We run crop-spraying crews on small, steep and wet fields where tractors can't go, and we sell the same equipment to other contractors.
We need a battery-driven agricultural spraying quadcopter that one person can load, fill and launch.

1. Volume: 3,000 aircraft a year.
2. Payload: 10 kg (10 litres) of spray liquid, at a take-off mass of no more than 28 kg.
3. Endurance: 8 minutes of hover at 28 kg, with a fifth of the battery's charge left.
4. Spraying: at least 3 litres a minute in all. The dose must be metered. Droplet size must be adjustable in flight without changing the dose. Nothing may drip once spraying stops.
5. Transport: with its propellers off, the aircraft stands in our van's bay, which is 1,350 mm square and 450 mm high.
6. Turnaround: the crew changes the tank and the battery by hand, without tools, wearing gloves.
7. Landing: it comes down level at 1 m/s and 28 kg without any permanent bend. Standing on firm ground, everything but its landing gear clears 40 mm of stubble.
8. Environment: 0 to 40 °C, dust, its own drift of pesticide and liquid fertiliser, and a rinse with low-pressure water each evening.
9. Repair: a field workshop can replace a damaged arm, complete with its drive, using hand tools and no soldering.
10. Positioning: satellite position and heading must hold while the aircraft stands still, and the pilot keeps a 2.4 GHz radio link.
11. Cost: no more than US$2,500 to build, including one battery.

# The design

**What 28 kg asks of four rotors**

Each rotor lifts 28 × 9.81 / 4 = 69 N in hover. An 813 mm propeller sweeps 0.52 m², so the ideal power is 69^1.5 / √(2 × 1.225 × 0.52) = 508 W. At a realistic 62% that is 820 W, or 2.6 N m at 3,000 rpm.

A 711 mm propeller needs 14% more power for the same lift, which eats most of the endurance margin. I take 813 mm, with hubs on a 1,050 mm square. The tips of neighbouring propellers pass 237 mm apart, and their circles stay about 40 mm outside the canopy in plan.

| Axis | Needed | Motor gives |
|---|---|---|
| Rotor, direct drive | 2.6 N m in hover | 3.4 rated, 4.3 peak |
| Atomizer disc | 0.020 N m at 1 l/min | 0.024 rated, 0.035 peak |
| Pump | 0.04 N m against 0.5 bar, plus squeezing the tube | 0.6 rated |

Peak torque gives 69 × 4.3 / 2.6 = 114 N of lift per rotor. That is the load case for arms, clamps and bearings.

**Where the liquid sits**

The tank loses its whole load in flight, so it belongs near the middle of the rotors. With 10 kg of liquid 130 mm behind the middle, the balance would move 10 × 130 / 28 = 46 mm in a sortie. With the liquid centred about 14 mm ahead it moves 5 mm. The battery takes the place behind, and the electronics go in the nose.

That rules out arms that cross at the centre. I bring all four roots together ahead of the tank, with the front arms at 55° to the centre line and the rear arms at 35°. The rear arms grow longer, but tank and battery drop straight in between them.

| Choice | Taken | Rejected, and why |
|---|---|---|
| Arms | roots gathered in the nose | symmetrical cross: it fills the tank's place |
| Spray | four spinning discs | pressure nozzles: droplet size follows the flow |
| Pumps | two peristaltic | diaphragm: needs a flow meter and a shut-off valve |
| Arms and plates | aluminium | carbon laminate: lighter, but against the cost aim |
| Landing gear | spring strip | rigid legs: the landing shock goes into the frame |

**The tank falls short**

The tank must lift out upward, so nothing on it can be wider than its head. Its leg passes between the rails, behind the pumps, and holds 72 × 171 × 157 mm = 1.9 litres. The head adds about 3.4. That makes 5.3 litres, not 10. Raising the head by the 49 mm still free in the bay would add about 2 litres and still miss. I size motors, wiring and frame for 10 kg all the same, and the head must also spread sideways over the rails: 10 − 1.9 = 8.1 litres take 8.1 / (3.4 + 2) = 1.5 times its plan with all those 49 mm, and more with some left free to get into the bay. At 1.5 × 212 = 318 mm or more it covers its catches and is wider than the canopy, so both must move out with it, and the extra mass must be saved elsewhere.

**Arms and centre frame**

The arms are 38 mm tubes with a 1.5 mm wall (section modulus 1,510 mm³). A rear arm stands 746 mm out of its clamp: 114 × 746 / 1,510 = 56 MPa. At the 3 mm hole for the antenna lead, 440 mm from the rotor, the stress is 33 MPa, tripled at the hole's edge to about 100. 6061-T6 yields at 276. Fatigue isn't shown yet: lift that comes and goes swings the hole's edge by up to ±50 MPa, so an arm must first pass a vibration test. The four tubes weigh 1.2 kg; carbon would save about 0.5 kg. The cost aim settles it for aluminium.

Two 2 mm plates, 48 mm apart, form the frame. Each arm is held by two rings 56 mm apart, which share the moment as a couple of 114 × 752 / 56 = 1.5 kN. One die-cast clamp half serves all eight places.

**Rotor, drive and pod**

The motor's base carries two 12 × 24 × 6 mm bearings. The lower one takes the lift through a screwed retainer; the upper floats on a wave washer. The speed controller is potted in a tray under the motor, and its heat goes into the casting. Air enters at the pod's nose and leaves through 24 slots in the motor cap.

**Metering and throwing the spray**

Each pump has three rollers, 120° apart, on a half-turn of tube with an 8 mm bore, so one roller always shuts the line. The tube's path sweeps 50 mm² × 134 mm = 6.7 ml a turn, and about 5 ml remains after the rollers' squeeze. Two pumps at 360 rpm give 3.6 l/min. Encoders on the pump motors count the dose, while disc speed sets the droplets.

**Landing gear that springs**

The landing brings ½ × 28 × 1² = 14 J. I use 5 mm 7075-T6 strip, bent to 40 mm inside. The pair stores an estimated 33 J before it yields. 6061-T6 would store (276 / 503)² = 0.3 of that, about 10 J, and stay bent.

**Processes at 3,000 a year**

| Pieces | Material | Process | What it asks |
|---|---|---|---|
| Frame plates | 6061-T6 | laser | flat outlines |
| Arms | 6061-T6 tube | sawn, drilled | plain ends; glued bushes guard the leads |
| Clamps, motor mounts, bells | A380 | die casting | draft; holes and threads cut later, the bell turned to size |
| Skids | 7075-T6 | laser, rolled bends | 40 mm radius |
| Canopy, pod shells | PC-ABS | injection moulding | even walls, 2.5 and 1.8 mm |
| Stalks, shrouds, pump housings | PA6-GF30 | injection moulding | draft |
| Tank | LLDPE | rotational moulding | 2.5 mm wall, round edges, openings drilled |
| Battery case | 6063-T6 | extrusion | one section, screw ports in the corners |
| Catches | spring steel 301 | stamping | 0.5 mm leaf |

Propellers, wound stators, magnet rings, small motors, cells, antennas, radio, receiver and radar are bought.

**Leads and hoses**

Two 4 AWG leads run from the battery socket to the power board in the nose. Each arm tube carries a 12 AWG pair, a signal lead and a 6 mm hose. The rotors' supply has no fuses in the arms, because a blown one would drop the aircraft; its fuses sit in the battery.

**Building and mending**

Rails and crossmembers are riveted to the lower plate, and the upper plate is bolted on. Each arm is finished at the bench, slid in between the plates and bolted. Skids, pumps, power board, electronics, tray and canopy follow; propellers, tank and battery come last. For a repair, battery, tank and canopy come off, then four M4 bolts, the plugs and one hose free an arm; a rear arm also has antenna leads to unscrew, and two of a front arm's bolts also hold its skid.

**Check against the brief**

| Need | Verdict |
|---|---|
| 10 litres | missed: the tank holds 5.3 |
| 28 kg | met with this tank: 18 kg estimated dry + 5.3 = 23.3 kg; with 10 kg aboard there is no margin, and the wider head and canopy take it over 28 until their mass is saved elsewhere, so the dry mass must be weighed |
| 8 min hover | to be tested: 16 Ah at about 80 A, less a fifth, is 9.6 min |
| 3 l/min, metered, no drip | no drip is missed, the rest is to be tested: 3.6 calculated; the rollers shut the line, but beyond them the front and rear hoses of each side are joined, so a tilted aircraft can drain them at the lower disc; each disc needs a check valve, not in the model yet |
| Droplet size | to be tested: disc speed sets it, apart from the dose |
| Bay | met: about 1,190 mm square, 401 mm high; whether one person can lift its 18 kg in and out is to be tried |
| Hand change | missed for one person: no tools, but the tank's two catches must both be pulled back as it starts to rise, which with the handle takes three hands; one pull must open both, and letting go must shut them, so that the tank never flies loose; changing tank and battery is then to be tested with gloves |
| Landing at 1 m/s | to be tested: 33 J estimated against 14 |
| 40 mm clearance | met standing: 52 mm under the tank socket's screws, about 47 once the skids give under 28 kg; a landing at 1 m/s, with the rotors still lifting, briefly takes about 22 of the 52 |
| Environment | not met yet: the speed controllers are potted, but the motors are open to air, so their windings need epoxy and their bearings seals; the other boards need a polyurethane lacquer with their contacts masked, and the bare castings a coat against fertiliser. None of these is drawn or specified yet. The heat of cells, controllers and motors at 40 °C, and the cells' sag at 0 °C, are to be measured |
| Arm repair | met: screws, plugs and a push-on hose, no soldering |
| Position, heading, radio | to be tested: two satellite antennas, 545 mm apart on the rear arms, give heading at standstill; the radio has its own whip antenna |
| US$2,500 | not costed: all pieces, bought units and labour must be priced before release; stock tube and sheet, and one clamp half used eight times, serve it |

Weak spots:
- A tilted 10 cm drop brings 27 J onto two heels, which hold about half of the 33 J, so the skids would bend. The brief asks only for level landings; on steep fields the buyer must say whether that is enough, or the strip has to grow.
- The antennas stand about 22 mm outside the rear blade tips, so the propellers can't grow.
- Losing one rotor means losing the aircraft, and up to 28 kg could fall on someone. The flight board therefore stops the other rotors within 0.5 s when one fails, and holds the aircraft to 5 m/s, to 5 m above the ground and inside a fence 30 m clear of people, the pilot included. Down a 30° slope, with 0.5 s until the stop and 1.5 s of fall, it would land 5 × (0.5 + 1.5) = 10 m on; the other 20 m are for tumbling and rolling. The fence, the stop and the roll down a slope are to be tested, and release waits for that.

Not yet in the model that follows:
- the wider tank head and canopy, the mass to be saved for them, and the tank's catches, moved out and opened by one pull; all hold up release
- a check valve at each disc, and the protection of motors, boards and castings against wet and fertiliser; these hold up release too

design.py (build123d, millimetres) builds the pieces and their assembly, and ends with product, the parts list, where each made piece names the folder of its shop programs. Its other words: bodies: what moves as one, the first standing still; joins: how the copies of a body hold; joints: a tree, each at 0 in the pose drawn; after: joints that move first; holds_by: the pair that keeps a setting, or hand, or load; stops: copies that meet at the end of a range; order: each copy with the way it comes from, and how far; show: about six seconds of the product at work; comes_out: pulls right out; limbs: a latch, tab or flap that bends as part of its piece; carries: the load of its use; yearly: how many are made in a year; spec: the ratings, loads, sizes and flows of such a product; drives: what moves each axis; tools: tool points with their payload; balances: it walks, flies, swims or balances; harnesses: wires and cables with their ends, holds and runs, cut to length. Part 1 of 4:

FILE: design.py
import math
from functools import cache
from itertools import accumulate

from build123d import *


SIDES = (-1, 1)  # left, right; the nose points to -x
UP, DOWN = (0, 0, 1), (0, 0, -1)
CLEAR = {2.2: 2.5, 2.5: 2.9, 2.9: 3.3, 3: 3.4, 4: 4.5, 4.2: 4.6, 5: 5.5}  # clearance holes by screw
PILOT = {2.2: 1.7, 2.9: 2.3, 4.2: 3.3}  # holes for thread-forming screws
CLINCH_HOLE = {3: 4.2, 4: 5.4}
BOARD_T, PIN_PLAY = 1.6, 0.2
WIRE_HOLE = {12: 2.9, 28: 0.7}  # by AWG
LUG_T, TUBE_LUG = 1, 25  # a ring lug's tongue; the heavy leads end in tube lugs 25-5, for so many mm2
SLIP = 0.04  # off a spigot that is glued or only centres
LIFT = 300  # tank and battery are clear of the frame after this

# Layout
ROTOR_XY = 525
ARM_Z, ARM_D, ARM_WALL = 226, 38, 1.5
FRONT_HEADING, REAR_HEADING = 125, 35
FRONT_ROOT, REAR_ROOT = 565, 816  # along the arm from the rotor axis, like the next five
FRONT_CLAMP, REAR_CLAMP = 529, 780
ARM_END, POD_PIN = 34, 53
ANTENNA_AT = 440
PIN_HOLE, COAX_HOLE = 4.1, 3
BUSH_T, BUSH_L = 1.2, 4

# Centre frame
PLATE_T, FRAME_GAP = 2, 48
FLOOR_Z = ARM_Z - FRAME_GAP / 2  # top of the lower plate
BELLY_Z = FLOOR_Z - PLATE_T
CEILING_Z = ARM_Z + FRAME_GAP / 2
DECK_Z = CEILING_Z + PLATE_T
CLAMP_W, CLAMP_L, CLAMP_SPLIT, CLAMP_BOLT, CLAMP_PITCH, CLAMP_WEB = 58, 12, 0.5, 24, 56, 3.8
CLAMP_LUG, CLAMP_SCREW_Y = 5.5, 31.5
FRONT_PIN, REAR_PIN = FRONT_CLAMP + CLAMP_PITCH / 2, REAR_CLAMP + CLAMP_PITCH / 2
RAIL_W, RAIL_WALL, RAIL_Y, RAIL_FROM, RAIL_TO = 15, 1.5, 99.5, -25, 201
RAIL_IN, RAIL_OUT = RAIL_Y - RAIL_W / 2, RAIL_Y + RAIL_W / 2
MID_CROSS_X, REAR_CROSS_X, CROSS_BOLT_Y = 70, 193, 39
RAIL_BOLT_X, HANGER_BOLT_X = -15, 52
RIVET_HOLE, RAIL_RIVET_X, CROSS_RIVET_Y = 3.3, (5, 168), 70
LOWER_PLATE = [(RAIL_TO, RAIL_OUT, 4), (-10, RAIL_OUT, 30), (-70, 132, 30), (-130, 143, 30), (-225, 140, 30), (-301, 125, 8), (-325, 66, 8)]
UPPER_PLATE = [(RAIL_TO, RAIL_OUT, 4), (120, RAIL_OUT, 30), (86, 125, 30), (-222, 136, 20), (-300, 104, 30), (-356, 70, 12)]
TANK_BAY = [(62.5, 90.5, 8), (-19.5, 90.5, 8)]
HATCH = [(-163, 46, 14), (-243, 46, 14)]
LIGHTENING = [(-34, 44, 8), (-98, 32, 8)]
GROMMET_HOLE = 16
PUMP_LEAD_HOLE = (-118, 0)
HOSE_HOLE_BACK = 15
MAIN_LEAD_HOLE, MAIN_LEAD_SLOT, DRIVER_HOLE = (-285, -58), (42, 28), 7
NOSE_LEAD_HOLE, NOSE_LEAD_SLOT = (-328, 0), (24, 64)
LEAD_TIES, TIE_SLOT = [(74, 117), (-50, 121), (-135, 121), (-215, 106)], (6, 2.5)  # main leads on the left, data lead on the right

# Canopy. Rows: x, crown z, then y and z of the panel's edge, the shoulder, the waist and the hip
CANOPY = [
    (-376, 254, 66, 251, 82, 246, 86, 240, 90, 234),
    (-373, 276, 68, 272, 86, 264, 90, 255, 94, 247),
    (-368, 287, 70, 283, 90, 273, 94, 262, 98, 253),
    (-358, 294, 73, 290, 96, 279, 100, 266, 105, 255),
    (-315, 311, 74, 307, 107, 295, 115, 271, 127, 255),
    (-260, 334, 74, 330, 111, 312, 122, 277, 144, 256),
    (-215, 349, 74, 345, 113, 323, 124, 281, 148, 258),
    (-170, 358, 73, 355, 115, 332, 125, 283, 148, 260),
    (-143, 358, 72, 355, 116, 332, 125, 284, 147, 261),
    (-113, 328, 72, 326, 117, 315, 126, 282, 145, 261),
    (-70, 286, 72, 285, 119, 281, 132, 273, 143, 261),
    (0, 285, 72, 284, 119, 281, 131, 274, 139, 262),
    (100, 285, 72, 284, 118, 281, 127, 275, 133, 264),
    (150, 285, 72, 284, 116, 281, 124, 276, 130, 266),
    (171, 282, 72, 281, 111, 278, 118, 273, 123, 265),
    (181, 274, 72, 273, 94, 271, 99, 267, 103, 261),
]
CANOPY_WALL, CANOPY_BASE, SKIRT_LEAN, CANOPY_SECTIONS = 2.5, 176, 6, 44
CANOPY_BLENDS = [(0.03, 0.06), (0.16, 0.25), (0.5, 0.42), (0.5, 0.14)]  # share of the facet before and after each crease
CANOPY_HEM = [(-390, 273), (-300, 211, 60), (-205, 183, 12), (-52, 207), (60, 229), (165, 250, 15), (190, 268)]
CANOPY_OPENING = [(200, 109), (-163, 109, 5), (-163, 70, 5), (-148, 68, 5)]
ARM_NOTCH = [(32, -60), (22, 23, 21), (-22, 23, 21), (-32, -60)]
FRONT_NOTCH = [(63, -60), (24, -5, 16), *ARM_NOTCH[1:]]
ROUNDEL_X, ROUNDEL_D, ROUNDEL_Z = -152, 44, 358.8
TOP_SCREWS, TOP_SCREW_Z = [(-174, s * 61) for s in SIDES], 347
SKIRT_SCREW_X, SKIRT_SCREW_Z, SKIRT_INSIDE = (-290, -150), 217, CANOPY_WALL + 0.2
WING_SCREW_X, WING_SCREW_Z, WING_POST = 100, 244, 25
BRACKET_T, BRACKET_W, BRACKET_FOOT, BRACKET_HOLE, BRACKET_H = 1.5, 14, 25, 19, 22
BULKHEAD_T, BULKHEAD_X, BULKHEAD_TOP, BULKHEAD_HALF, BULKHEAD_FLANGE = 1.5, -142, 345, 102, 69
BULKHEAD_FEET = [(-154, s * 30) for s in SIDES]
TRAY_FLOOR, TRAY_RIM = [(-238, 66, 14), (-329, 66, 22)], [(-234, 71, 15), (-357, 71, 24)]
TRAY_WALL, TRAY_Z, TRAY_TOP, TRAY_STEP_X = 2, 172, 249, -326
TRAY_SCREWS = [(-290, s * 56) for s in SIDES] + [(-248, 0)]

# Skids, for the right side
SKID_T, SKID_W, SKID_Y = 5, 26, 243
SKID_BEND_R = 40
SKID_FRONT, SKID_FRONT_SKEW, SKID_FRONT_TOP = -345, 21, (-239, 114)
SKID_REAR, SKID_REAR_SKEW, SKID_REAR_TOP = 445, 16, (190, 158)
SKID_TOP_W = 36  # the legs widen to their roots, where they bend and twist most
SKID_TAB_EDGE = 7  # round the inner bolts of the front arm's clamp
SKID_EAR = [(201, 248, 4), (146, 248, 4)]
SKID_EAR_BOLTS = [(156, 238), (180, 238), (180, 216)]
CRUSH_D, CRUSH_WALL, CRUSH_HOLE, WING_ACCESS = 7, 1, 7.1, 6.5
CRUSH_L = RAIL_W - RAIL_WALL
EYE_Z = (131, 123)  # the rear eye stands lower, clear of the top bend

# Motor pod: the origin is where the arm's axis meets the rotor's, x points outward
POD_WALL, POD_R, POD_SEAM, POD_NECK, POD_DECK_HOLE = 1.8, 50.8, 26, 75, 68
POD_NOSE = [(72, 20, 60), (49, 56, 11), (2, 42, 6)]
NOSE_TOP, NOSE_SLOPE, NOSE_BOTTOM, NOSE_EDGE = 23.5, 6, -22, 4
NECK_UPPER = [(30.8, 0), (30.2, 13, 4), (0, 31, 34), (-30.2, 13, 4), (-30.8, 0)]
NECK_LOWER = [(-30.8, 0), (-30.2, -13, 4), (-14, -27.5, 6), (14, -27.5, 6), (30.2, -13, 4), (30.8, 0)]
POD_BOTTOM = -43
POD_BOWL = [(POD_R, 0), (49.8, -20, 8), (34, -26, 6), (24, POD_BOTTOM, 2.5)]
AIR_SLOT_X, AIR_SLOT = 59, (32, 6)
LENS_W, LENS_H = 36, 9
POD_POSTS = [(x, s * 34) for x in (-18, 18) for s in SIDES]
CAP_R, CAP_TOP, CAP_HOLE, CAP_SCREW_Z = 50.3, 66, 35, 29.4
CAP_SLOTS, CAP_SLOT_ANGLE, CAP_SLOT_Z, CAP_SLOT_H = 24, 11, 56.5, 5
MOUNT_PLAN, MOUNT_UNDER, MOUNT_TOP, MOUNT_WALL = [(55, 31, 6), (-33.5, 31, 8)], 11, 14.5, 2.8
SADDLE_FROM, SADDLE_TO, SADDLE_R, SADDLE_HALF, SADDLE_LUG, SADDLE_CAP_LUG, SADDLE_CAP_L = -71, -30, 22.3, 27.6, 7.5, 5.5, 34
SADDLE_SCREWS = [(-POD_PIN + x, s * 23.5) for x in (-11, 11) for s in SIDES]
PHASE_Y, PHASE_PITCH = -35.5, 9  # where the leads leave the winding and pass the tray

# Speed controller, in the board's frame: it hangs face down, so its y is the pod's -y
ESC_FROM, ESC_TO, ESC_HALF, ESC_Z = -29.5, 50, 26.5, 9
ESC_SCREWS = [(x, s * 22.5) for x in (-25.5, 46) for s in SIDES]
PHASE_POSTS, PHASE_POST, PHASE_PIN = [(x, 9) for x in (-12, 0, 12)], (8, 12), 4
ESC_PADS, CAN_PADS = [(-23.5, -9.5), (-23.5, -2)], [(-24, y) for y in (7, 9, 11, 13)]
HEAT_PAD_Y, HEAT_PAD = (0.5, 17.5), (34, 8, 2.5)  # squeezed by a fifth
ESC_CANS, ESC_COILS, SPIN_SOCKET = [(x, -19) for x in (-15, -3.5, 8, 19.5)], [(44.5, -13), (37.5, 21)], (45, 5)
POT_DEPTH, POT_SKIN = 9.8, 2.2

# Rotor motor
BEARING_BORE, BEARING_D, BEARING_W = 12, 24, 6  # 6901
BEARING_Z, BEARING_SEAT, FLOAT_SEAT = (22, 49), BEARING_D - 0.01, BEARING_D + 0.02  # M7 for the lower bearing, which takes the lift; G7 for the upper
WAVE_D, WAVE_BORE, WAVE_T, WAVE_GAP = 23.6, 19.6, 0.3, 1.2
BASE_TOP = BEARING_Z[1] + BEARING_W
FOOT_D, FOOT_Z, FOOT_TOP, FOOT_PCD, FOOT_TAP = 52, 20, 25, 45, 5.8
STATOR_D, STATOR_H, STATOR_BORE, STATOR_Z, STATOR_SLOTS, COIL_END = 83, 18, 30, 36, 36, 3
AIR_GAP, MAGNETS, YOKE_BORE, YOKE_D, YOKE_TOP = 0.4, 42, 88, 91, 58
BELL_TOP, BELL_WINDOWS, BELL_WINDOW_D, BELL_WINDOW_PCD, BELL_WINDOW_AT = 61, 6, 20, 57, 15
SHAFT_HEAD_D, SHAFT_HEAD_H, SHAFT_TAP = 15, 2, 10
SHAFT_FOOT = BEARING_Z[0] + 1  # short of the bearing's face, so that the retainer clamps the inner rings
RETAINER_D, RETAINER_T = 15.5, 2

# Hub and propeller
HUB_D, HUB_Z, HUB_TOP, HUB_PCD, HUB_PILOT, HUB_SINK = 33, 64, 74, 23, 10, 3.4
HUB_PILOT_H, HUB_RECESS = 3, SHAFT_HEAD_H + 0.2
PROP_D, PROP_PITCH, PROP_HUB_H, PROP_PLATE_T = 813, 280, 10, 2
BLADE = [(14, 30, 9), (45, 34, 8), (85, 56, 7.5), (135, 70, 7), (210, 64, 5.5), (290, 52, 4), (365, 39, 3), (PROP_D / 2, 27, 2)]  # radius, chord, thickness

# Atomizer
STALK_D, STALK_END, STALK_FLANGE_D, STALK_FLANGE_T = 24.4, -83, 46, 2.6
STALK_SCREW_R, FEED_X, FEED_TOP, FEED_HOLE = 17.5, -17, -79, 8
FEED_Z, FEED_BORE, FEED_PLUG_X, FEED_TAP, FEED_RING = -87, 2.5, -24.5, 4.8, (11, 8.4)
SHROUD_D, SHROUD_RIM = 58, -94
SPIN_MOTOR_D, SPIN_MOTOR_L, SPIN_SCREW_Y, SPIN_SHAFT, SPIN_FLAT = 20, 45, 8, 4, 1.5
DISC_D, DISC_Z, DISC_FACE, DISC_HUB_D, DISC_HUB_TOP, DISC_TEETH, DISC_RIBS = 53, -98, -96.2, 7.6, -90, 48, 12

# Antennas
ANTENNA_D, ANTENNA_SEAT, ANTENNA_TOP, ANTENNA_STUD, WHIP_END = 22, 28, 88, 12, 159
COLLAR_L, COLLAR_WALL, COLLAR_LUG, COLLAR_POCKET, COLLAR_SCREW_Y = 22, 3, 4.5, 4, 26

# Tank
TANK_WALL, TANK_EDGE, TANK_HALF, TANK_SEAT, TANK_TOP, TANK_BOTTOM = 2.5, 8, 106, 260, 352, 100
TANK_PLAN = [(71, 84), (57, TANK_HALF), (-105, TANK_HALF), (-137, 68)]
TANK_SECTION = [(TANK_HALF + 10, TANK_SEAT - 10), (TANK_HALF + 10, 339), (52, TANK_TOP)]
TANK_LEG = [(60, 88), (-17, 88)]
HANDLE = [(20, 340), (5, 401, 18), (-112, 401, 18), (-131, 340), (-108, 340), (-99, 384, 8), (-8, 384, 8), (-2, 340)]
HANDLE_W, HANDLE_BLEND, HANDLE_GROOVE = 24, 4, 0.7
TANK_GROOVE = [(-33, 275, 4), (2, 275, 4), (2, 365, 4), (-33, 365, 4)]
TANK_STEP = [(-31, 245, 4), (90, 245, 4), (90, 285, 4), (-31, 285, 4)]
TANK_CORNER = [(57, 245, 4), (90, 245, 4), (90, 365, 4), (57, 365, 4)]
FILLER_X, FILLER_THREAD, FILLER_BORE, TANK_CAP_D, TANK_CAP_H, TANK_CAP_RIBS = 48, 30, 22, 42, 20, 12
OUTLET_X, OUTLET_HOLE, SPIGOT_D, FILLER_PITCH, TANK_CAP_THREAD, VENT_HOLE = 22, 22, 18, 2, 12, 5
GASKET_D, GASKET_T, GASKET_GROOVE = 29, 1.5, (29.4, 2)
TANK_PADS = [(-110, s * 20) for s in SIDES] + [(22, s * 95.5) for s in SIDES]
HANGER_T, HANGER_X, HANGER_Z, SOCKET_H, SOCKET_SCREW_Y = 4, 75, 54, 36, 19  # the coupling seals from 3 above its place to 3 below
SPIGOT_L, FUNNEL_D, FUNNEL_H = 30, 36, 13  # the funnel catches a spigot that is 10 off

# Battery: its pieces are drawn about the middle of its case
BATTERY_X, CASE_HALF_X, CASE_HALF_Y, CASE_R, CASE_WALL, CASE_FROM, CASE_TO = 130, 50, 82, 8, 1.8, 76, 278
CASE_BAND, CASE_PORT = 19, (43.5, 75.5)
HEAD_HALF_X, HEAD_HALF_Y, HEAD_NOTCH, HEAD_TAIL, HEAD_TOP, HEAD_WALL = 53, 85, 17, 73, 339, 2.5
LEDGE_Y, LEDGE_Z, CORNER_SEAT, BATTERY_BOTTOM = 87.5, 281, 308, 66
STRAP_X, STRAP_W, STRAP_L, STRAP_T, KEEPER, KEEPER_Y, KEEPER_PITCH = 9, 19, 137, 2, (25, 38, 9), 60, 25
KEEPER_POST, STRAP_SLACK = 5.8, 8  # each end slides so far, and the strap rises 22 for the hand
KEYPAD_X, KEYPAD, BUTTON_Y, LAMP_Y = 36, (18, 76), 22, (-26, -17, -8, 1)
HEAD_RIB_X, HEAD_RIB, HEAD_RIBS, HEAD_RIB_PITCH = -44, (11, 4.5, 0.8), 15, 8
KEYPAD_STUD_Y, BUTTON_HOLE, PLUNGER, BUTTON_DOWN = (-34, 34), 15, 4.1, 16  # the plunger stands 0.3 over a switch 5 high, which closes in 0.25
KEY_BOARD, KEY_BOARD_Z, KEY_BOARD_SCREWS = (20, 92), 328, [(KEYPAD_X, y) for y in (-41.5, 10, 41.5)]
PLUG_X, PLUG_PIN_Y, PLUG_POST_Y = REAR_CROSS_X - BATTERY_X, 14, 42
CELLS, CELL, CELL_PAD_T = 12, (92, 11, 190), 3  # the pads are squeezed by a good quarter
LINER_T, LINER_W, FACE_PAD_T, CUSHION, PORT_RIB = 1.5, 94, 6, (20, 130, 5), 11.5  # end plates, floor plate and foam, squeezed by a quarter or more
CUSHIONS_UNDER, CUSHIONS_OVER = (-34, 0, 34), (-22, 35)
LID_T, LID_POST, LID_SLOTS = 3, 5, [(18, 14, 5, 16, 57), (18, 14, 5, 16, -57), (8, 38, 3, -42, 18)]  # the heat plate
LID_Z = CASE_TO - LID_T
CELL_FROM = (CASE_FROM + LINER_T + LID_Z - CELL[2]) / 2
CELL_TOP, CELL_HALF, PORT_RIB_Y = CELL_FROM + CELL[2], CELLS * CELL[1] / 2, CASE_PORT[1] + 2 - PORT_RIB / 2
BMS, BMS_X, BMS_Z = (85, 100), 6.5, LID_Z + LID_POST
BMS_SCREWS = [(BMS_X + x, s * 46) for x in (-38.5, 38.5) for s in SIDES]
CELL_PADS, PLUG_PADS = [(-21, 44), (-21, -44)], [(42, 28), (42, -28)]  # plus and minus
DATA_PADS, DATA_PIN = [(42, 3 * k - 7.5) for k in range(6)], 0.8
SWITCH_PAD_AT, SWITCH_PAD = (9, -25), (46, 46, 2.5)  # squeezed by a fifth
SEAT_GAP, SEAT_WALL, SEAT_GUARD_Z = 0.3, 2.5, 308
GUIDE_H, GUIDE_LUG, BAY_GAP = 7, 4, 2
SOCKET_FLANGE, SOCKET_BUSH, SOCKET_BUSH_RIM = 2.5, 9, (12, 1.5)

# Catches: a square lug snaps into the window of a leaf, which a finger pulls back by its flared tab
CATCH_T, CATCH_W, CATCH_PITCH, CATCH_BACK, CATCH_FOOT, CATCH_ROOT = 0.5, 32, 22, 7.5, 13, 4
CATCH_R, CATCH_H, CATCH_TAB, CATCH_FLARE, CATCH_OPEN = 2, 34, 14, 25, 8
LUG_W, LUG_H, LUG_REACH, LUG_PLAY, CATCH_PRESS = 17, 9, 3, 0.6, 0.2
TANK_CATCH_X, TANK_CATCH_Y = -77, 104

# Pumps: the origin is the gearbox's face, z runs along the shaft and x toward the ports
PUMP_X, PUMP_Y, PUMP_Z = -68, 75, 157
PUMP_BRACKET_T, PUMP_BRACKET_W = 2.5, 56
PUMP_BOLTS = [(PUMP_X + x, s * 55) for x in (-16, 16) for s in SIDES]
TRACK_R, PUMP_WALL, PUMP_FLOOR, PUMP_RIM, PUMP_END, PUMP_COVER_T = 26.8, 3, 5, 29.5, 33, 2.5
PUMP_SCREWS = [(-23, -23), (-23, 23), (29, 0)]
TUBE_D, TUBE_BORE, TUBE_Z, TUBE_END = 11, 8, 18, 44
TUBE_R = TRACK_R - TUBE_D / 2
ROLLER_D, ROLLER_L, ROLLER_ORBIT, ROLLER_PIN, ROLLER_PIN_L, CHEEK_T, CHEEK_GAP = 14.5, 16, 17, 4, 20, 2.5, 16.6
ROLLER_BORE = ROLLER_PIN + 0.1
GEAR_D, GEAR_L, GEAR_CAN, GEAR_BOSS, GEAR_PCD, GEAR_SHAFT, GEAR_FLAT = 36, 28, 40, 22, 28, 8, 3
BARB_X, BARB_END = (51, 63), -20

# Avionics
POWER_X, POWER, POWER_POST = -283, (72, 116), 10
POWER_SCREWS = [(x, s * 53) for x in (-31, 31) for s in SIDES]
MAIN_PADS, MAIN_FACING = [(s * 10, -50) for s in SIDES], -135  # a driver comes from the front left
TERMINAL, TERMINAL_AXIS, TERMINAL_PIN = (10, 17), 12, 5
FLIGHT_X, FLIGHT, DAMPER_H = -278, (56, 70), 12
FLIGHT_SCREWS = [(x, s * 30.5) for x in (-23.5, 23.5) for s in SIDES]
MODULE, MODULE_Y, MODULE_Z, MODULE_PITCH = (56, 44, 16), 32, 304, 40
RADAR_X, RADAR, RADAR_PITCH = -284, (52, 60, 29), 40


def tan(degrees):
    return math.tan(math.radians(degrees))


def ring(radius, count, start=0):
    """Points evenly spaced on a circle."""
    return [(radius * math.cos(a), radius * math.sin(a)) for a in (math.radians(start + 360 * k / count) for k in range(count))]


def both_sides(half):
    """A whole outline from its half at +y, which runs from tail to nose."""
    return half + [(x, -y, *r) for x, y, *r in reversed(half)]


def oblong(length, width, radius=0, x=0, y=0):
    return [(x + u * length / 2, y + v * width / 2, radius) for u, v in ((1, 1), (-1, 1), (-1, -1), (1, -1))]


def corners(points):
    """Each corner of an outline, with the ways to its two neighbours and its radius."""
    for before, here, after in zip(points[-1:] + points[:-1], points, points[1:] + points[:1]):
        at = Vector(here[:2])
        yield at, (Vector(before[:2]) - at).normalized(), (Vector(after[:2]) - at).normalized(), (*here, 0)[2]


def inset(points, by):
    """An anticlockwise outline, moved inward."""
    moved = []
    for at, back, on, radius in corners(points):
        first, second = Vector(back.Y, -back.X), Vector(-on.Y, on.X)
        at += (first + second) * (by / (1 + first.dot(second)))
        moved.append((at.X, at.Y, radius and max(radius - math.copysign(1, on.cross(back).Z) * by, 0.3)))
    return moved


def outline(points, plane=Plane.XY):
    """A sketch from corners (u, v) or (u, v, radius)."""
    stops = []
    for at, back, on, radius in corners(points):
        half = math.radians(back.get_angle(on)) / 2
        run = radius / math.tan(half)
        stops.append([at + back * run, at + (back + on).normalized() * (radius / math.sin(half) - radius), at + on * run] if radius else [at])
    edges = []
    for here, after in zip(stops, stops[1:] + stops[:1]):
        edges += [Edge.make_three_point_arc(*here)] if len(here) > 1 else []
        edges.append(Edge.make_line(here[-1], after[0]))
    return Face(Wire(edges)).moved(plane.location)


def prism(points, start, end, draft=0, plane=Plane.XY):
    """An outline raised from start to end, narrowing by the draft angle."""
    foot = outline(points, plane.offset(start))
    if not draft:
        return Solid.extrude(foot, plane.z_dir * (end - start))
    head = outline(inset(points, abs(end - start) * tan(draft)), plane.offset(end))
    return Solid.make_loft([foot.outer_wire(), head.outer_wire()], ruled=True)


def turned(profile):
    """A profile of (radius, z) revolved about z."""
    return Solid.revolve(outline(profile, Plane.XZ), 360, Axis.Z)


def pegs(points, d, start, end, draft=0, plane=Plane.XY):
    """Round bosses or holes, d across at start and narrowing toward end by the draft angle."""
    length = abs(end - start)
    seats = [Plane(plane.from_local_coords((u, v, start)), x_dir=plane.x_dir, z_dir=plane.z_dir * (end - start)) for u, v in points]
    return [Solid.make_cone(d / 2, d / 2 - length * tan(draft), length, seat) if draft else Solid.make_cylinder(d / 2, length, seat) for seat in seats]


def peg(d, start, end, draft=0, plane=Plane.XY):
    return pegs([(0, 0)], d, start, end, draft, plane)[0]


def facing(at, way):
    """The place of a screw or nut whose head points that way."""
    return Plane(at, z_dir=way).location


def allowance(angle, radius, t):
    """Length of a bend in the flat."""
    return math.radians(abs(angle)) * (radius + t * k_factor(radius, t))


def k_factor(radius, t):
    return 0.38 if radius <= t else 0.43 if radius <= 3 * t else 0.5


def setback(angle, radius, t):
    """From a bend line in the flat to the outside corner of the bent piece."""
    return (radius + t) * tan(abs(angle) / 2) - allowance(angle, radius, t) / 2


def folded(blank, t, bends):
    """A blank bent along lines (from, to, angle, inside radius), outermost first; each flange lies left of its line."""
    sheet = Solid.extrude(blank.face(), (0, 0, t))
    for a, b, angle, radius in bends:
        along, flat = Vector(b) - Vector(a), allowance(angle, radius, t)
        line = Plane(Vector(a), x_dir=along, z_dir=UP)
        beyond = [prism([(0, v), (along.length, v), (along.length, 500), (0, 500)], -200, 200, plane=line) for v in (-flat / 2, flat / 2)]
        hinge = Axis(line.from_local_coords((0, -flat / 2, t + radius if angle > 0 else -radius)), along * angle)
        flanges = [s.translate(line.y_dir * -flat).rotate(hinge, abs(angle)) for s in sheet.intersect(beyond[1]).solids()]
        sheet = sheet.cut(beyond[0]).solid()
        roots = [f for f in sheet.faces() if abs(line.to_local_coords(f.center()).Y + flat / 2) < 1e-4 and f.normal_at().dot(line.y_dir) > 0.999]
        sheet = sheet.fuse(*(Solid.revolve(f, abs(angle), hinge) for f in roots), *flanges, tol=1e-4).solid()
    return sheet


# Places
CORNERS = ["front left", "front right", "rear right", "rear left"]
ARMS = ["Front arm-1", "Front arm-2", "Rear arm-1", "Rear arm-2"]
PROPELLERS = ["Clockwise propeller-1", "Anticlockwise propeller-1", "Clockwise propeller-2", "Anticlockwise propeller-2"]
ACROSS = Plane(origin=(0, 0, 0), x_dir=(1, 0, 0), z_dir=(0, -1, 0))  # x and z as drawn, raised toward the left
FLIP = Rot(180, 0, 0)
PODS = [Pos(x * ROTOR_XY, s * ROTOR_XY, ARM_Z) * Rot(0, 0, s * heading) for x, s, heading in ((-1, -1, FRONT_HEADING), (-1, 1, FRONT_HEADING), (1, 1, REAR_HEADING), (1, -1, REAR_HEADING))]
ROOTS = [FRONT_ROOT, FRONT_ROOT, REAR_ROOT, REAR_ROOT]
CLAMPS = [pod * Pos(-at, 0, 0) for pod, at in zip(PODS, [FRONT_CLAMP] * 2 + [REAR_CLAMP] * 2)]
MASTS = [pod * Pos(-ANTENNA_AT, 0, 0) for pod in PODS[2:]]
PUMPS = [Plane((PUMP_X, s * PUMP_Y, PUMP_Z), x_dir=(-1, 0, 0), z_dir=(0, s, 0)).location for s in SIDES]
BATTERY = Pos(BATTERY_X, 0, 0)
ESC = Pos(0, 0, ESC_Z) * FLIP
POWER_BOARD = Pos(POWER_X, 0, FLOOR_Z + POWER_POST)
MODULES = [Plane((BULKHEAD_X - BULKHEAD_T, s * MODULE_Y, MODULE_Z), x_dir=(0, -1, 0), z_dir=(-1, 0, 0)).location for s in SIDES]


def spot(place, x=0, y=0, z=0):
    """A point of a placed piece, in the product's frame."""
    return tuple((place * Pos(x, y, z)).position)


def way(place, x=0, y=0, z=0):
    return tuple(Vector(spot(place, x, y, z)) - place.position)


CLAMP_RINGS = [(u * CLAMP_PITCH / 2, 0) for u in SIDES]
CLAMP_COLUMNS = [(x, s * CLAMP_BOLT) for x, _ in CLAMP_RINGS for s in SIDES]
CLAMP_BOLTS = [spot(clamp, *column)[:2] for clamp in CLAMPS for column in CLAMP_COLUMNS]
SKID_BOLTS = [spot(clamp, *column)[:2] for clamp in CLAMPS[:2] for column in CLAMP_COLUMNS[:2]]
PLAIN_CLAMP_BOLTS = [bolt for bolt in CLAMP_BOLTS if bolt not in SKID_BOLTS]
HOSE_HOLES = [spot(pod, -root - HOSE_HOLE_BACK)[:2] for pod, root in zip(PODS, ROOTS)]
CATCH_BOLT_X = [BATTERY_X + s * CATCH_PITCH / 2 for s in SIDES]
RAIL_HOLES = [RAIL_BOLT_X, HANGER_BOLT_X, *CATCH_BOLT_X, REAR_CROSS_X]
RAIL_BOLTS = [(x, s * RAIL_Y) for x in (RAIL_BOLT_X, REAR_CROSS_X) for s in SIDES]
HANGER_BOLTS = [(HANGER_BOLT_X, s * RAIL_Y) for s in SIDES]
GUIDE_BOLTS, CATCH_BOLTS = ([(x, s * RAIL_Y) for x in CATCH_BOLT_X] for s in SIDES)
SEAT_BOLTS = [(MID_CROSS_X, s * CROSS_BOLT_Y) for s in SIDES]
SOCKET_BOLTS = [(REAR_CROSS_X, s * CROSS_BOLT_Y) for s in SIDES]
THROUGH_BOLTS = CLAMP_BOLTS + RAIL_BOLTS + GUIDE_BOLTS + CATCH_BOLTS + SEAT_BOLTS + SOCKET_BOLTS + HANGER_BOLTS
RIVETS = [(x, s * RAIL_Y) for s in SIDES for x in RAIL_RIVET_X] + [(x, s * CROSS_RIVET_Y) for x in (MID_CROSS_X, REAR_CROSS_X) for s in SIDES]
CATCH_STUDS = [(TANK_CATCH_X + u * CATCH_PITCH / 2, s * TANK_CATCH_Y) for s in SIDES for u in SIDES]
RADAR_SCREWS = [(RADAR_X, s * RADAR_PITCH / 2) for s in SIDES]
POWER_POSTS = [(POWER_X + x, y) for x, y in POWER_SCREWS]
FLIGHT_POSTS = [(FLIGHT_X + x, y) for x, y in FLIGHT_SCREWS]
CASE_PORTS = [(x, y) for x, y, _ in oblong(2 * CASE_PORT[0], 2 * CASE_PORT[1])]
KEEPER_SCREWS = [(STRAP_X, s * KEEPER_Y + u * KEEPER_PITCH / 2) for s in SIDES for u in SIDES]
PLUG_POSTS = [(PLUG_X, s * PLUG_POST_Y) for s in SIDES]
FOOT_SCREWS, HUB_SCREWS, PROP_SCREWS = ring(FOOT_PCD / 2, BELL_WINDOWS, BELL_WINDOW_AT), ring(HUB_PCD / 2, 4), ring(HUB_PCD / 2, 4, 45)
STALK_SCREWS, SPIN_SCREWS = ring(STALK_SCREW_R, 3), [(0, s * SPIN_SCREW_Y) for s in SIDES]
GEAR_SCREWS, ROLLERS = ring(GEAR_PCD / 2, 4, 45), ring(ROLLER_ORBIT, 3)
CASE_PLAN = oblong(2 * CASE_HALF_X, 2 * CASE_HALF_Y, CASE_R)
ESC_PLAN = both_sides([(ESC_TO, ESC_HALF, 3), (ESC_FROM, ESC_HALF, 3)])


# Canopy


@cache
def canopy_rows():
    """The canopy's rows at even steps, on curves that never overshoot the given ones."""
    steps = [math.hypot(b[0] - a[0], max(abs(v - u) for u, v in zip(a[1:], b[1:]))) ** 0.7 for a, b in zip(CANOPY, CANOPY[1:])]
    rates = [[(v - u) / h for u, v in zip(a, b)] for a, b, h in zip(CANOPY, CANOPY[1:], steps)]
    slopes = [rates[0], *([2 * p * q / (p + q) if p * q > 0 else 0 for p, q in zip(a, b)] for a, b in zip(rates, rates[1:])), rates[-1]]
    starts, rows = [0, *accumulate(steps)], []
    for i in range(CANOPY_SECTIONS):
        s = starts[-1] * i / (CANOPY_SECTIONS - 1)
        k = max(n for n in range(len(steps)) if starts[n] <= s)
        t, h = (s - starts[k]) / steps[k], steps[k]
        rows.append([(1 + 2 * t) * (1 - t) ** 2 * a + t * (1 - t) ** 2 * h * p + t * t * (3 - 2 * t) * b + t * t * (t - 1) * h * q for a, b, p, q in zip(CANOPY[k], CANOPY[k + 1], slopes[k], slopes[k + 1])])
    return rows


def canopy_creases(row):
    """Crown, panel edge, shoulder, waist, hip and foot of the skirt at one row."""
    x, crown, *rest = row
    points = [Vector(x, 0, 2 * crown - rest[1]), *(Vector(x, y, z) for y, z in zip(rest[::2], rest[1::2]))]
    return points + [Vector(x, points[-1].Y + (points[-1].Z - CANOPY_BASE) * tan(SKIRT_LEAN), CANOPY_BASE)]


@cache
def canopy_body(wall=0):
    """The canopy's outer body, or with a wall the room inside it."""
    net, sections = [canopy_creases(row) for row in canopy_rows()], []
    for k, points in enumerate(net):
        if wall:
            moved = []
            for j, at in enumerate(points):
                run = net[min(k + 1, len(net) - 1)][j] - net[max(k - 1, 0)][j]
                facets = [points[n + 1] - points[n] for n in (max(j - 1, 0), min(j, len(points) - 2))]
                first, second = (run.cross(facet).normalized() for facet in facets)
                moved.append(at - (first + second) * (wall / (1 + first.dot(second))))
            points = [Vector(moved[2].X if k in (0, len(net) - 1) else p.X, p.Y * (j > 0), p.Z - wall * (j == 5)) for j, p in enumerate(moved)]
        blends = [(at + (before - at) * share[0], at, at + (after - at) * share[1]) for before, at, after, share in zip(points, points[1:], points[2:], CANOPY_BLENDS)]
        right = [span for blend, after in zip(blends, [b[0] for b in blends[1:]] + points[-1:]) for span in (blend, (blend[2], after))]
        left = [[Vector(p.X, -p.Y, p.Z) for p in reversed(span)] for span in reversed(right)]
        spans = [*left, (left[-1][-1], points[0], right[0][0]), *right, (right[-1][-1], left[0][0])]
        sections.append(Wire([Edge.make_bezier(*span) for span in spans]))
    return Solid.make_loft(sections)


def skirt_seat(x, z, side):
    """A plane on the outside of the canopy's skirt, its normal pointing out."""
    feet = [canopy_creases(row)[-1] for row in canopy_rows()]
    a, b = next((a, b) for a, b in zip(feet, feet[1:]) if a.X <= x < b.X)
    slope = (b.Y - a.Y) / (b.X - a.X)
    y = a.Y + slope * (x - a.X) - (z - CANOPY_BASE) * tan(SKIRT_LEAN)
    return Plane((x, side * y, z), z_dir=Vector(-slope, side, 0).normalized() + Vector(0, 0, tan(SKIRT_LEAN)))


SKIRT_SEATS = [skirt_seat(x, SKIRT_SCREW_Z, s) for x in SKIRT_SCREW_X for s in SIDES]
WING_SEATS = [Plane(skirt_seat(WING_SCREW_X, WING_SCREW_Z, s).origin, z_dir=(0, s, 0)) for s in SIDES]


def bracket_place(seat):
    """A canopy bracket's outside corner stands on the lower plate, in the plane of the skirt's inside."""
    out = Vector(seat.z_dir.X, seat.z_dir.Y).normalized()
    inside = seat.origin - seat.z_dir * SKIRT_INSIDE
    corner = inside + out * (inside.Z - FLOOR_Z) * tan(SKIRT_LEAN)
    return Plane((corner.X, corner.Y, FLOOR_Z), x_dir=out, z_dir=UP).location


BRACKETS = [bracket_place(seat) for seat in SKIRT_SEATS]
BRACKET_SCREWS = [spot(place, -BRACKET_HOLE)[:2] for place in BRACKETS]


def canopy_cutouts():
    """What lies below the hem, the opening for tank and battery, and the four notches for the arms."""
    hem = prism(CANOPY_HEM + [(CANOPY_HEM[-1][0], CANOPY_BASE - 10), (CANOPY_HEM[0][0], CANOPY_BASE - 10)], -200, 200, plane=ACROSS)
    opening = prism(both_sides(CANOPY_OPENING), 365, CANOPY_BASE - 8, -0.6)
    shapes = [FRONT_NOTCH, [(-y, *rest) for y, *rest in reversed(FRONT_NOTCH)], ARM_NOTCH, ARM_NOTCH]
    notches = [prism(shape, 65 - root, 260 - root, plane=Plane.YZ).moved(pod) for shape, pod, root in zip(shapes, PODS, ROOTS)]
    return hem.fuse(opening, *notches)


@cache
def canopy_outside():
    with BuildPart() as outside:
        add(canopy_body())
        add(pegs([(ROUNDEL_X, 0)], ROUNDEL_D, ROUNDEL_Z, ROUNDEL_Z - 2.4, -30))
        add(pegs(TOP_SCREWS, 6.6, TOP_SCREW_Z, ROUNDEL_Z, -1.5), mode=Mode.SUBTRACT)
    return outside.part


@cache
def canopy_room():
    with BuildPart() as room:
        add(canopy_body(CANOPY_WALL))
        add(pegs(TOP_SCREWS, 10.4, BULKHEAD_TOP, ROUNDEL_Z, -1.5), mode=Mode.SUBTRACT)
        add(pegs(TOP_SCREWS, CLEAR[3], BULKHEAD_TOP - 1, TOP_SCREW_Z))
    return room.part


def make_canopy():
    with BuildPart() as canopy:
        add(canopy_outside())
        add(canopy_cutouts(), mode=Mode.SUBTRACT)
        add(canopy_room(), mode=Mode.SUBTRACT)
        add([peg(CLEAR[3], -6, 2, plane=seat) for seat in SKIRT_SEATS + WING_SEATS], mode=Mode.SUBTRACT)
    return canopy.part


# Pod shells


def pod_nose(wall, upper):
    with BuildPart() as nose:
        add(prism(inset(both_sides(POD_NOSE), wall), 0, POD_SEAM if upper else NOSE_BOTTOM + wall, 2))
        if upper:
            split(bisect_by=Plane((0, 0, NOSE_TOP - wall), z_dir=(tan(NOSE_SLOPE), 0, 1)), keep=Keep.BOTTOM)
        fillet(max(nose.faces(), key=lambda f: abs(f.center().Z)).edges(), NOSE_EDGE - wall)
    return nose.part


def pod_neck(wall, upper):
    arch, up = (NECK_UPPER, 1) if upper else (NECK_LOWER, -1)
    section = [(y, z if r else 0, r) for y, z, r in inset(arch, wall)]
    with BuildPart() as neck:
        add(prism(section, -POD_NECK, -22, plane=Plane.YZ))
        split(bisect_by=Plane((wall - POD_NECK + 0.01, 0, 0), z_dir=(1, 0, -up * tan(2))))
    return neck.part


@cache
def pod_body(wall, upper):
    """The outer body of one half of the pod, or with a wall the room inside it."""
    if upper:
        drum = [(0, 0), (POD_R - wall, 0), (CAP_R - wall, POD_SEAM - wall), (0, POD_SEAM - wall)]
    else:
        bowl = inset([(0, POD_BOTTOM), *reversed(POD_BOWL), (0, 0)], wall)
        drum = [(0, POD_BOTTOM + wall), *bowl[1:-2], (POD_R - wall, 0), (0, 0)]
    with BuildPart() as body:
        add(turned(drum))
        add(pod_nose(wall, upper))
        add(pod_neck(wall, upper))
    return body.part


def arm_passage():
    return peg(ARM_D + 0.4, -POD_NECK - 1, -POD_NECK + 4, plane=Plane.YZ)


def air_slot():
    return prism(oblong(AIR_SLOT[1], AIR_SLOT[0], 2.5, AIR_SLOT_X), 12, POD_SEAM, -2)


def lens_window(play=0):
    half = LENS_W / 2 - play
    return prism([(half, 0), (-half, 0), (2 - half, play - LENS_H, 2), (half - 2, play - LENS_H, 2)], 62, 75, plane=Plane.YZ)


CAP_SEATS = [Plane((s * (CAP_R - (CAP_SCREW_Z - POD_SEAM) * tan(1)), 0, CAP_SCREW_Z), z_dir=(s, 0, tan(1))) for s in SIDES]


def make_pod_top(drilled=True):
    lip = CAP_R - POD_WALL - 0.25
    with BuildPart() as shell:
        add(pod_body(0, True))
        add(pod_body(POD_WALL, True), mode=Mode.SUBTRACT)
        add(turned([(lip - 1.7, POD_SEAM), (lip, POD_SEAM), (lip - 0.1, POD_SEAM + 6), (lip - 0.6, POD_SEAM + 7), (lip - 1.5, POD_SEAM + 7)]))  # spigot for the cap
        add([prism(oblong(4, 6, 0.8, s * (lip - 2.7)), POD_SEAM, POD_SEAM + 6, 1) for s in SIDES])
        add([peg(POD_DECK_HOLE, POD_SEAM - 3, POD_SEAM + 1), *pegs(POD_POSTS, CLEAR[3], POD_SEAM - 3, POD_SEAM + 1)], mode=Mode.SUBTRACT)
        add(prism(oblong(3 * PHASE_PITCH - 1, 12, 3, 0, PHASE_Y), POD_SEAM - 3, POD_SEAM + 1), mode=Mode.SUBTRACT)  # passes the phase leads with their lugs
        add([air_slot(), arm_passage()], mode=Mode.SUBTRACT)
        if drilled:
            add([peg(PILOT[2.2], -8, 0, plane=seat) for seat in CAP_SEATS], mode=Mode.SUBTRACT)
    return shell.part


def pod_wells():
    """The pockets that open on the pod's underside: four screw wells and the stalk's pilot holes."""
    return pegs(POD_POSTS, 6.6, CLAMP_SPLIT - 2, -30, -1) + pegs(STALK_SCREWS, PILOT[2.9], POD_BOTTOM, POD_BOTTOM + 8)


def make_pod_bottom():
    with BuildPart() as room:
        add(pod_body(POD_WALL, False))
        add(pegs(POD_POSTS, 9.6, 0, -30, -1) + pegs(STALK_SCREWS, 5.8, POD_BOTTOM + 9.5, POD_BOTTOM, -1), mode=Mode.SUBTRACT)
    with BuildPart() as shell:
        add(pod_body(0, False))
        add(room.part, mode=Mode.SUBTRACT)
        add(pegs(POD_POSTS, 9.6, 0, CLAMP_SPLIT, 1))
        add(pod_wells(), mode=Mode.SUBTRACT)
        add(pegs(POD_POSTS, CLEAR[3], -3, 1), mode=Mode.SUBTRACT)
        add([peg(SPIN_MOTOR_D + 1.5, POD_BOTTOM, POD_BOTTOM + 3), *pegs([(FEED_X, 0)], FEED_HOLE, POD_BOTTOM, POD_BOTTOM + 3)], mode=Mode.SUBTRACT)
        add([arm_passage(), lens_window()], mode=Mode.SUBTRACT)
    return shell.part


def make_lens():
    with BuildPart() as lens:
        add(pod_nose(0, False))
        add(pod_nose(POD_WALL, False), mode=Mode.SUBTRACT)
        add(lens_window(0.05), mode=Mode.INTERSECT)
    return lens.part


def cap_body(wall):
    rim = CAP_R - wall
    return turned([(0, POD_SEAM), (rim, POD_SEAM), (rim - (CAP_TOP - POD_SEAM) * tan(1), CAP_TOP - wall, 3 - wall), (0, CAP_TOP - wall)])


def cap_slots():
    """The slots of the quarter that faces +x; they run parallel, for one slide of the mould."""
    slots = []
    for k in range(CAP_SLOTS // 4):
        middle = (k + 0.5) * 360 / CAP_SLOTS - 45
        low, high = ((CAP_R - 1.5) * math.sin(math.radians(middle + s * CAP_SLOT_ANGLE / 2)) for s in SIDES)
        reach = CAP_R * math.cos(math.radians(middle))
        slots.append(prism(oblong(high - low, CAP_SLOT_H, 0, (low + high) / 2, CAP_SLOT_Z + CAP_SLOT_H / 2), reach + 5, reach - 9, 1, Plane.YZ))
    return slots


def make_motor_cap(drilled=True):
    with BuildPart() as cap:
        add(cap_body(0))
        add(cap_body(POD_WALL), mode=Mode.SUBTRACT)
        add(peg(CAP_HOLE, CAP_TOP - 3, CAP_TOP), mode=Mode.SUBTRACT)
        add([slot.rotate(Axis.Z, turn) for slot in cap_slots() for turn in range(0, 360, 90)], mode=Mode.SUBTRACT)
        if drilled:
            add([peg(CLEAR[2.2], -4, 1, plane=seat) for seat in CAP_SEATS], mode=Mode.SUBTRACT)
    return cap.part


# Atomizer


def stalk_bore(more=0):
    return peg(SPIN_MOTOR_D + 0.4 + 2 * more, STALK_END + 2 - more, POD_BOTTOM, -0.75)


def make_stalk():
    under = POD_BOTTOM - STALK_FLANGE_T
    with BuildPart() as stalk:
        add(turned([(0, STALK_END), (STALK_D / 2, STALK_END), (STALK_D / 2 + 0.55, under, 1), (STALK_FLANGE_D / 2 - 0.1, under, 0.8), (STALK_FLANGE_D / 2, POD_BOTTOM), (0, POD_BOTTOM)]))
        add(stalk_bore(), mode=Mode.SUBTRACT)
        add(pegs(STALK_SCREWS, CLEAR[2.9], under, POD_BOTTOM) + pegs([(FEED_X, 0)], FEED_HOLE, POD_BOTTOM, under - 1.5, -1), mode=Mode.SUBTRACT)
        add([peg(8.1, STALK_END, STALK_END + 2), *pegs(SPIN_SCREWS, CLEAR[2.5], STALK_END, STALK_END + 2)], mode=Mode.SUBTRACT)
    return stalk.part


def shroud_room():
    """A cross bore leads the liquid into a collar, and it leaves all round the disc's hub through a gap of 0.4."""
    under = [(0, STALK_END - 2), (12.4, STALK_END - 2, 2), (SHROUD_D / 2 - 1.9, SHROUD_RIM + 1.6, 0.6), (SHROUD_D / 2 - 1.8, SHROUD_RIM), (SHROUD_D / 2 - 1.8, DISC_FACE), (0, DISC_FACE)]
    with BuildPart() as room:
        add(turned(under))
        add([peg(FEED_RING[0] - 0.2, DISC_FACE + 1, STALK_END, -0.6), *pegs([(FEED_X, 0)], 7.6, FEED_Z - 2.6, STALK_END, -1)], mode=Mode.SUBTRACT)
        add(prism(oblong(-FEED_PLUG_X, 5, 1, FEED_PLUG_X / 2), FEED_Z - 2.6, STALK_END, -1), mode=Mode.SUBTRACT)
        add(peg(FEED_RING[1], DISC_FACE, STALK_END - 2, 0.6))
    return room.part


def feed_well():
    return pegs([(FEED_X, 0)], 4, FEED_TOP, FEED_Z - 0.4, 1)

def make_shroud(drilled=True):
    with BuildPart() as shroud:
        add(turned([(0, SHROUD_RIM), (SHROUD_D / 2, SHROUD_RIM), (SHROUD_D / 2 - 0.2, SHROUD_RIM + 3, 2), (12.8, STALK_END), (0, STALK_END)]))
        add([peg(FEED_RING[0] + 2, SHROUD_RIM, DISC_FACE + 0.5), *pegs([(FEED_X, 0)], 8.2, FEED_TOP, SHROUD_RIM + 3, -1)])
        add(prism(oblong(6, 5.6, 1, FEED_PLUG_X + 3), FEED_Z + 2.8, SHROUD_RIM + 3, -1))
        add([shroud_room(), *feed_well()], mode=Mode.SUBTRACT)
        add([peg(SPIN_SHAFT + 0.6, STALK_END - 2, STALK_END), *pegs(SPIN_SCREWS, CLEAR[2.5], STALK_END - 2, STALK_END)], mode=Mode.SUBTRACT)
        if drilled:
            add(pegs([(FEED_X, 0)], 5, FEED_TOP, FEED_TOP - FEED_TAP) + pegs([(FEED_X, 0)], 4.2, FEED_TOP, FEED_Z + 1), mode=Mode.SUBTRACT)
            add([*pegs([(0, FEED_Z)], FEED_BORE, FEED_PLUG_X - 1, 0, plane=Plane.YZ), *pegs([(0, FEED_Z)], 3, FEED_PLUG_X - 1, FEED_PLUG_X + 4, plane=Plane.YZ)], mode=Mode.SUBTRACT)
    return shroud.part


def flatted(d, flat, start, end):
    """A round shaft or bore with a flat at x = flat."""
    with BuildPart() as shaft:
        add(peg(d, start, end))
        split(bisect_by=Plane.YZ.offset(flat), keep=Keep.BOTTOM)
    return shaft.part


def make_disc():
    teeth = [p for pair in zip(ring(DISC_D / 2, DISC_TEETH), ring(DISC_D / 2 - 1.2, DISC_TEETH, 180 / DISC_TEETH)) for p in pair]
    with BuildPart() as disc:
        add(prism(teeth, DISC_Z, DISC_FACE))
        add(peg(DISC_HUB_D, DISC_FACE, DISC_HUB_TOP, 1))
        with PolarLocations(0, DISC_RIBS):
            add(prism(oblong(13, 1, 0, 17.5), DISC_FACE, DISC_FACE + 1.2, 3))  # vanes that carry the film to the teeth
        add([flatted(SPIN_SHAFT + 0.1, SPIN_FLAT + 0.05, DISC_FACE, DISC_HUB_TOP), peg(2.2, DISC_Z, DISC_FACE)], mode=Mode.SUBTRACT)
    return disc.part




def arm(root, pin, antenna):
    with BuildPart() as tube:
        with BuildSketch(Plane.YZ.offset(BUSH_T - root)):
            Circle(ARM_D / 2)
            Circle(ARM_D / 2 - ARM_WALL, mode=Mode.SUBTRACT)
        extrude(amount=root - ARM_END - 2 * BUSH_T)
        add(pegs([(-pin, 0)], PIN_HOLE, 0, ARM_D) + pegs([(-POD_PIN, 0)], PIN_HOLE, 0, -ARM_D), mode=Mode.SUBTRACT)
        if antenna:
            add(pegs([(-ANTENNA_AT, 0)], COAX_HOLE, -ARM_D, ARM_D), mode=Mode.SUBTRACT)
    return tube.part


def make_front_arm():
    return arm(FRONT_ROOT, FRONT_PIN, False)


def make_rear_arm():
    return arm(REAR_ROOT, REAR_PIN, True)


def make_arm_bush():
    """Keeps leads and hose off the tube's cut edge."""
    neck, rim = ARM_D / 2 - ARM_WALL - 0.15, ARM_D / 2 - 0.2
    with BuildPart() as bush:
        add(turned([(neck - BUSH_T, 0, 0.6), (rim, 0), (rim, BUSH_T), (neck, BUSH_T), (neck - 0.1, BUSH_T + BUSH_L, 0.3), (neck - BUSH_T + 0.1, BUSH_T + BUSH_L, 0.3)]))
    return bush.part


def stud_core():
    return peg(ANTENNA_STUD - 1.1, 10, ANTENNA_SEAT, 0.6)


def make_antenna_clamp(tapped=True):
    with BuildPart() as half:
        add(peg(ARM_D + 2 * COLLAR_WALL, -COLLAR_L, COLLAR_L, plane=Plane.YZ))
        add(prism(oblong(COLLAR_L, 2 * ARM_D), CLAMP_SPLIT, ANTENNA_SEAT, 1), mode=Mode.INTERSECT)
        add(prism(oblong(12, 2 * COLLAR_SCREW_Y + 10, 5), CLAMP_SPLIT, COLLAR_LUG + COLLAR_POCKET, 1))
        add([prism([(x, y + s * COLLAR_SCREW_Y) for x, y in ring(3.3, 6)], COLLAR_LUG, ANTENNA_SEAT, -1) for s in SIDES], mode=Mode.SUBTRACT)  # takes a head or keys a nut
        add(peg(ANTENNA_STUD + 6, ANTENNA_SEAT, 15, -1))
        add(peg(ARM_D, -COLLAR_L, COLLAR_L, plane=Plane.YZ), mode=Mode.SUBTRACT)
        add(pegs([(0, s * COLLAR_SCREW_Y) for s in SIDES], CLEAR[3], 0, COLLAR_LUG), mode=Mode.SUBTRACT)
        add(peg(ANTENNA_STUD, 10, ANTENNA_SEAT) if tapped else stud_core(), mode=Mode.SUBTRACT)
    return half.part




def skid_bend(corner, arriving, leaving, line, radius, width):
    """Sections through one skewed bend of the strip, each as its two edge points and the sheet's normal."""
    before, after = ((d - line * d.dot(line)).normalized() for d in (arriving, leaving))
    angle, middle = before.get_angle(after), radius + SKID_T / 2
    axis = before.cross(after).normalized()
    normal = axis.cross(before)
    start = corner - arriving * (middle * tan(angle / 2) / arriving.dot(before))
    hinge, half = Axis(start + normal * middle, axis), line * (width / 2 / arriving.dot(before))
    creep = line * (middle * math.radians(angle) * arriving.dot(line) / arriving.dot(before))
    sections = []
    for k in range(9):
        inward = normal.rotate(Axis((0, 0, 0), axis), angle * k / 8)
        at = hinge.position - inward * middle + creep * (k / 8)
        sections.append((at - half, at + half, inward))
    return sections


@cache
def skid_legs():
    """The heel bend and the top bend of the right skid's front leg, and those of its rear leg."""
    legs = []
    tops = Vector(*SKID_FRONT_TOP, BELLY_Z - SKID_T / 2), Vector(SKID_REAR_TOP[0], RAIL_OUT + SKID_T / 2, SKID_REAR_TOP[1])
    for end, x, skew, top, seat in zip(SIDES, (SKID_FRONT, SKID_REAR), (SKID_FRONT_SKEW, SKID_REAR_SKEW), tops, (Vector(UP), Vector(0, 1, 0))):
        corner, line = Vector(x, SKID_Y, SKID_T / 2), Vector(-end * tan(skew), 1, 0).normalized()
        heel = skid_bend(corner, Vector(end, 0, 0), (top - corner).normalized(), line, SKID_BEND_R, SKID_W)
        rising = (top - (heel[-1][0] + heel[-1][1]) / 2).normalized()
        crease = heel[-1][2].cross(seat).normalized()
        crease *= math.copysign(1, crease.cross(rising).dot(line.cross(rising)))
        legs.append((heel, skid_bend(top, rising, Vector(1, 0, 0), crease, SKID_BEND_R, SKID_TOP_W)))
    return legs


def skid_tab():
    """The front tab widens from its bend to the two inner bolts of the arm's clamp."""
    a, b, _ = skid_legs()[0][1][-1]
    x, half = CLAMP_RINGS[0][0], math.copysign(CLAMP_BOLT + SKID_TAB_EDGE, (b - a).dot(Vector(way(CLAMPS[1], y=1))))
    tips = [(*spot(CLAMPS[1], x + u * SKID_TAB_EDGE, v * half)[:2], 5) for u, v in ((1, 1), (-1, 1), (-1, -1), (1, -1))]
    return [(a.X, a.Y, 0), (b.X, b.Y, 0), *tips]


def eye_seat(leg, z, side):
    """A plane on the outer face of a skid's leg, at that height."""
    (a, b, inward), (c, d, _) = leg[0][-1], leg[1][0]
    low, high = (a + b) / 2, (c + d) / 2
    at = low + (high - low) * ((z - low.Z) / (high.Z - low.Z)) - inward * (SKID_T / 2)
    origin, along, out = (Vector(v.X, side * v.Y, v.Z) for v in (at, high - low, -inward))
    return Plane(origin, x_dir=along, z_dir=out)


EYE_SEATS = [eye_seat(leg, z, s) for s in SIDES for leg, z in zip(skid_legs(), EYE_Z)]


@cache
def make_right_skid():
    def section(a, b, normal):
        half = normal * (SKID_T / 2)
        return Wire.make_polygon([a - half, b - half, b + half, a + half])

    def strip(first, second):
        under = first[2] * (SKID_T / 2)
        return Solid.extrude(Face(Wire.make_polygon([p - under for p in (first[0], first[1], second[1], second[0])])), under * 2)

    front, rear = skid_legs()
    ear = sorted((p.X, p.Z) for p in rear[1][-1][:2]) + SKID_EAR
    lengths = [strip(front[0][0], rear[0][0]), prism(skid_tab(), BELLY_Z - SKID_T, BELLY_Z), prism(ear, -RAIL_OUT, -RAIL_OUT - SKID_T, plane=ACROSS)]
    for heel, top in (front, rear):
        lengths += [Solid.make_loft([section(*s) for s in heel]), strip(heel[-1], top[0]), Solid.make_loft([section(*s) for s in top])]
    with BuildPart() as skid:
        add(lengths[0].fuse(*lengths[1:], tol=1e-3))
        add(pegs(SKID_BOLTS[2:], CLEAR[4], BELLY_Z - SKID_T - 1, BELLY_Z + 1), mode=Mode.SUBTRACT)
        add(pegs(SKID_EAR_BOLTS, CLEAR[4], 1 - RAIL_OUT, -RAIL_OUT - SKID_T - 1, plane=ACROSS), mode=Mode.SUBTRACT)
        add([peg(CLEAR[5], 1, -SKID_T - 1, plane=seat) for seat in EYE_SEATS[2:]], mode=Mode.SUBTRACT)
    return skid.part


def make_left_skid():
    with BuildPart() as skid:
        add(make_right_skid())
        mirror(about=Plane.XZ, mode=Mode.REPLACE)
    return skid.part


# Tank


def tank_dent(points, floor, wall, side, slope=35):
    """A dent in the tank's side with its floor at that y; with a wall, the bulge that it makes inside."""
    grown = inset(points, -wall * (math.hypot(1, tan(slope)) - tan(slope)))
    return prism(grown, side * (floor - wall), side * (TANK_HALF + 1), -slope, ACROSS)


@cache
def tank_body(wall=0):
    """The tank's outer body, or with a wall the room inside it."""
    section = TANK_SECTION + [(-y, z) for y, z in reversed(TANK_SECTION)]
    leaf, lug = TANK_CATCH_Y - CATCH_BACK, oblong(LUG_W, LUG_H, 2, TANK_CATCH_X, LEDGE_Z - LUG_H / 2)
    with BuildPart() as leg:
        add(prism(inset(both_sides(TANK_LEG), wall), TANK_BOTTOM + wall, TANK_SEAT + 20))
        fillet(leg.edges(), TANK_EDGE + 6 - wall)
    with BuildPart() as handle:
        add(prism(inset(HANDLE, wall), wall - HANDLE_W / 2, HANDLE_W / 2 - wall, plane=ACROSS))
        fillet([e for e in handle.edges() if abs(e.center().Y) > 1 and e.center().Z > TANK_TOP], 6 - wall)
        grooves = [prism(inset(HANDLE, 7.2), s * (HANDLE_W / 2 - wall - HANDLE_GROOVE), s * (HANDLE_W / 2 - wall + 0.1), -35, ACROSS) for s in SIDES]
        add([groove.split(Plane.XY.offset(TANK_TOP + 2 * HANDLE_BLEND)) for groove in grooves], mode=Mode.SUBTRACT)
    with BuildPart() as tank:
        add(prism(inset(both_sides(TANK_PLAN), wall), TANK_SEAT + wall, TANK_TOP + 1))
        add(prism(inset(section, wall), -150, 100, plane=Plane.YZ), mode=Mode.INTERSECT)
        fillet(tank.edges(), TANK_EDGE - 2 - wall)
        for side in SIDES:
            add(tank_dent(TANK_GROOVE, TANK_HALF - 4, wall, side), mode=Mode.SUBTRACT)
            add(tank_dent(TANK_STEP, TANK_HALF - 6.5, wall, side), mode=Mode.SUBTRACT)
            add(tank_dent(TANK_CORNER, TANK_HALF - 10, wall, side), mode=Mode.SUBTRACT)
            add(tank_dent(oblong(CATCH_W + 3, 64, 3, TANK_CATCH_X, LEDGE_Z - 4), leaf + CATCH_PRESS, wall, side, 20), mode=Mode.SUBTRACT)
            add(prism(inset(lug, 0.6 * wall), side * (leaf - wall), side * (leaf + LUG_REACH - wall), 25 if wall else 1, ACROSS))
        add([leg.part, handle.part])
        fillet([e for e in tank.edges() if all(abs((e @ t).Z - TANK_TOP + wall) < 0.01 and abs((e @ t).Y) < HANDLE_W for t in (0, 1)) and e.center().X > HANDLE[3][0] + 14], HANDLE_BLEND + wall)
    return tank.part


def make_tank():
    with BuildPart() as tank:
        add(tank_body())
        add(pegs([(FILLER_X, 0)], FILLER_BORE, TANK_TOP - 5, TANK_TOP + 1), mode=Mode.SUBTRACT)
        add(pegs([(OUTLET_X, 0)], OUTLET_HOLE, TANK_BOTTOM - 1, TANK_BOTTOM + 5), mode=Mode.SUBTRACT)
        add(tank_body(TANK_WALL), mode=Mode.SUBTRACT)
    return tank.part


def tank_cap_room():
    return peg(FILLER_THREAD - FILLER_PITCH + 0.3, 0, TANK_CAP_H - 3, 0.7)
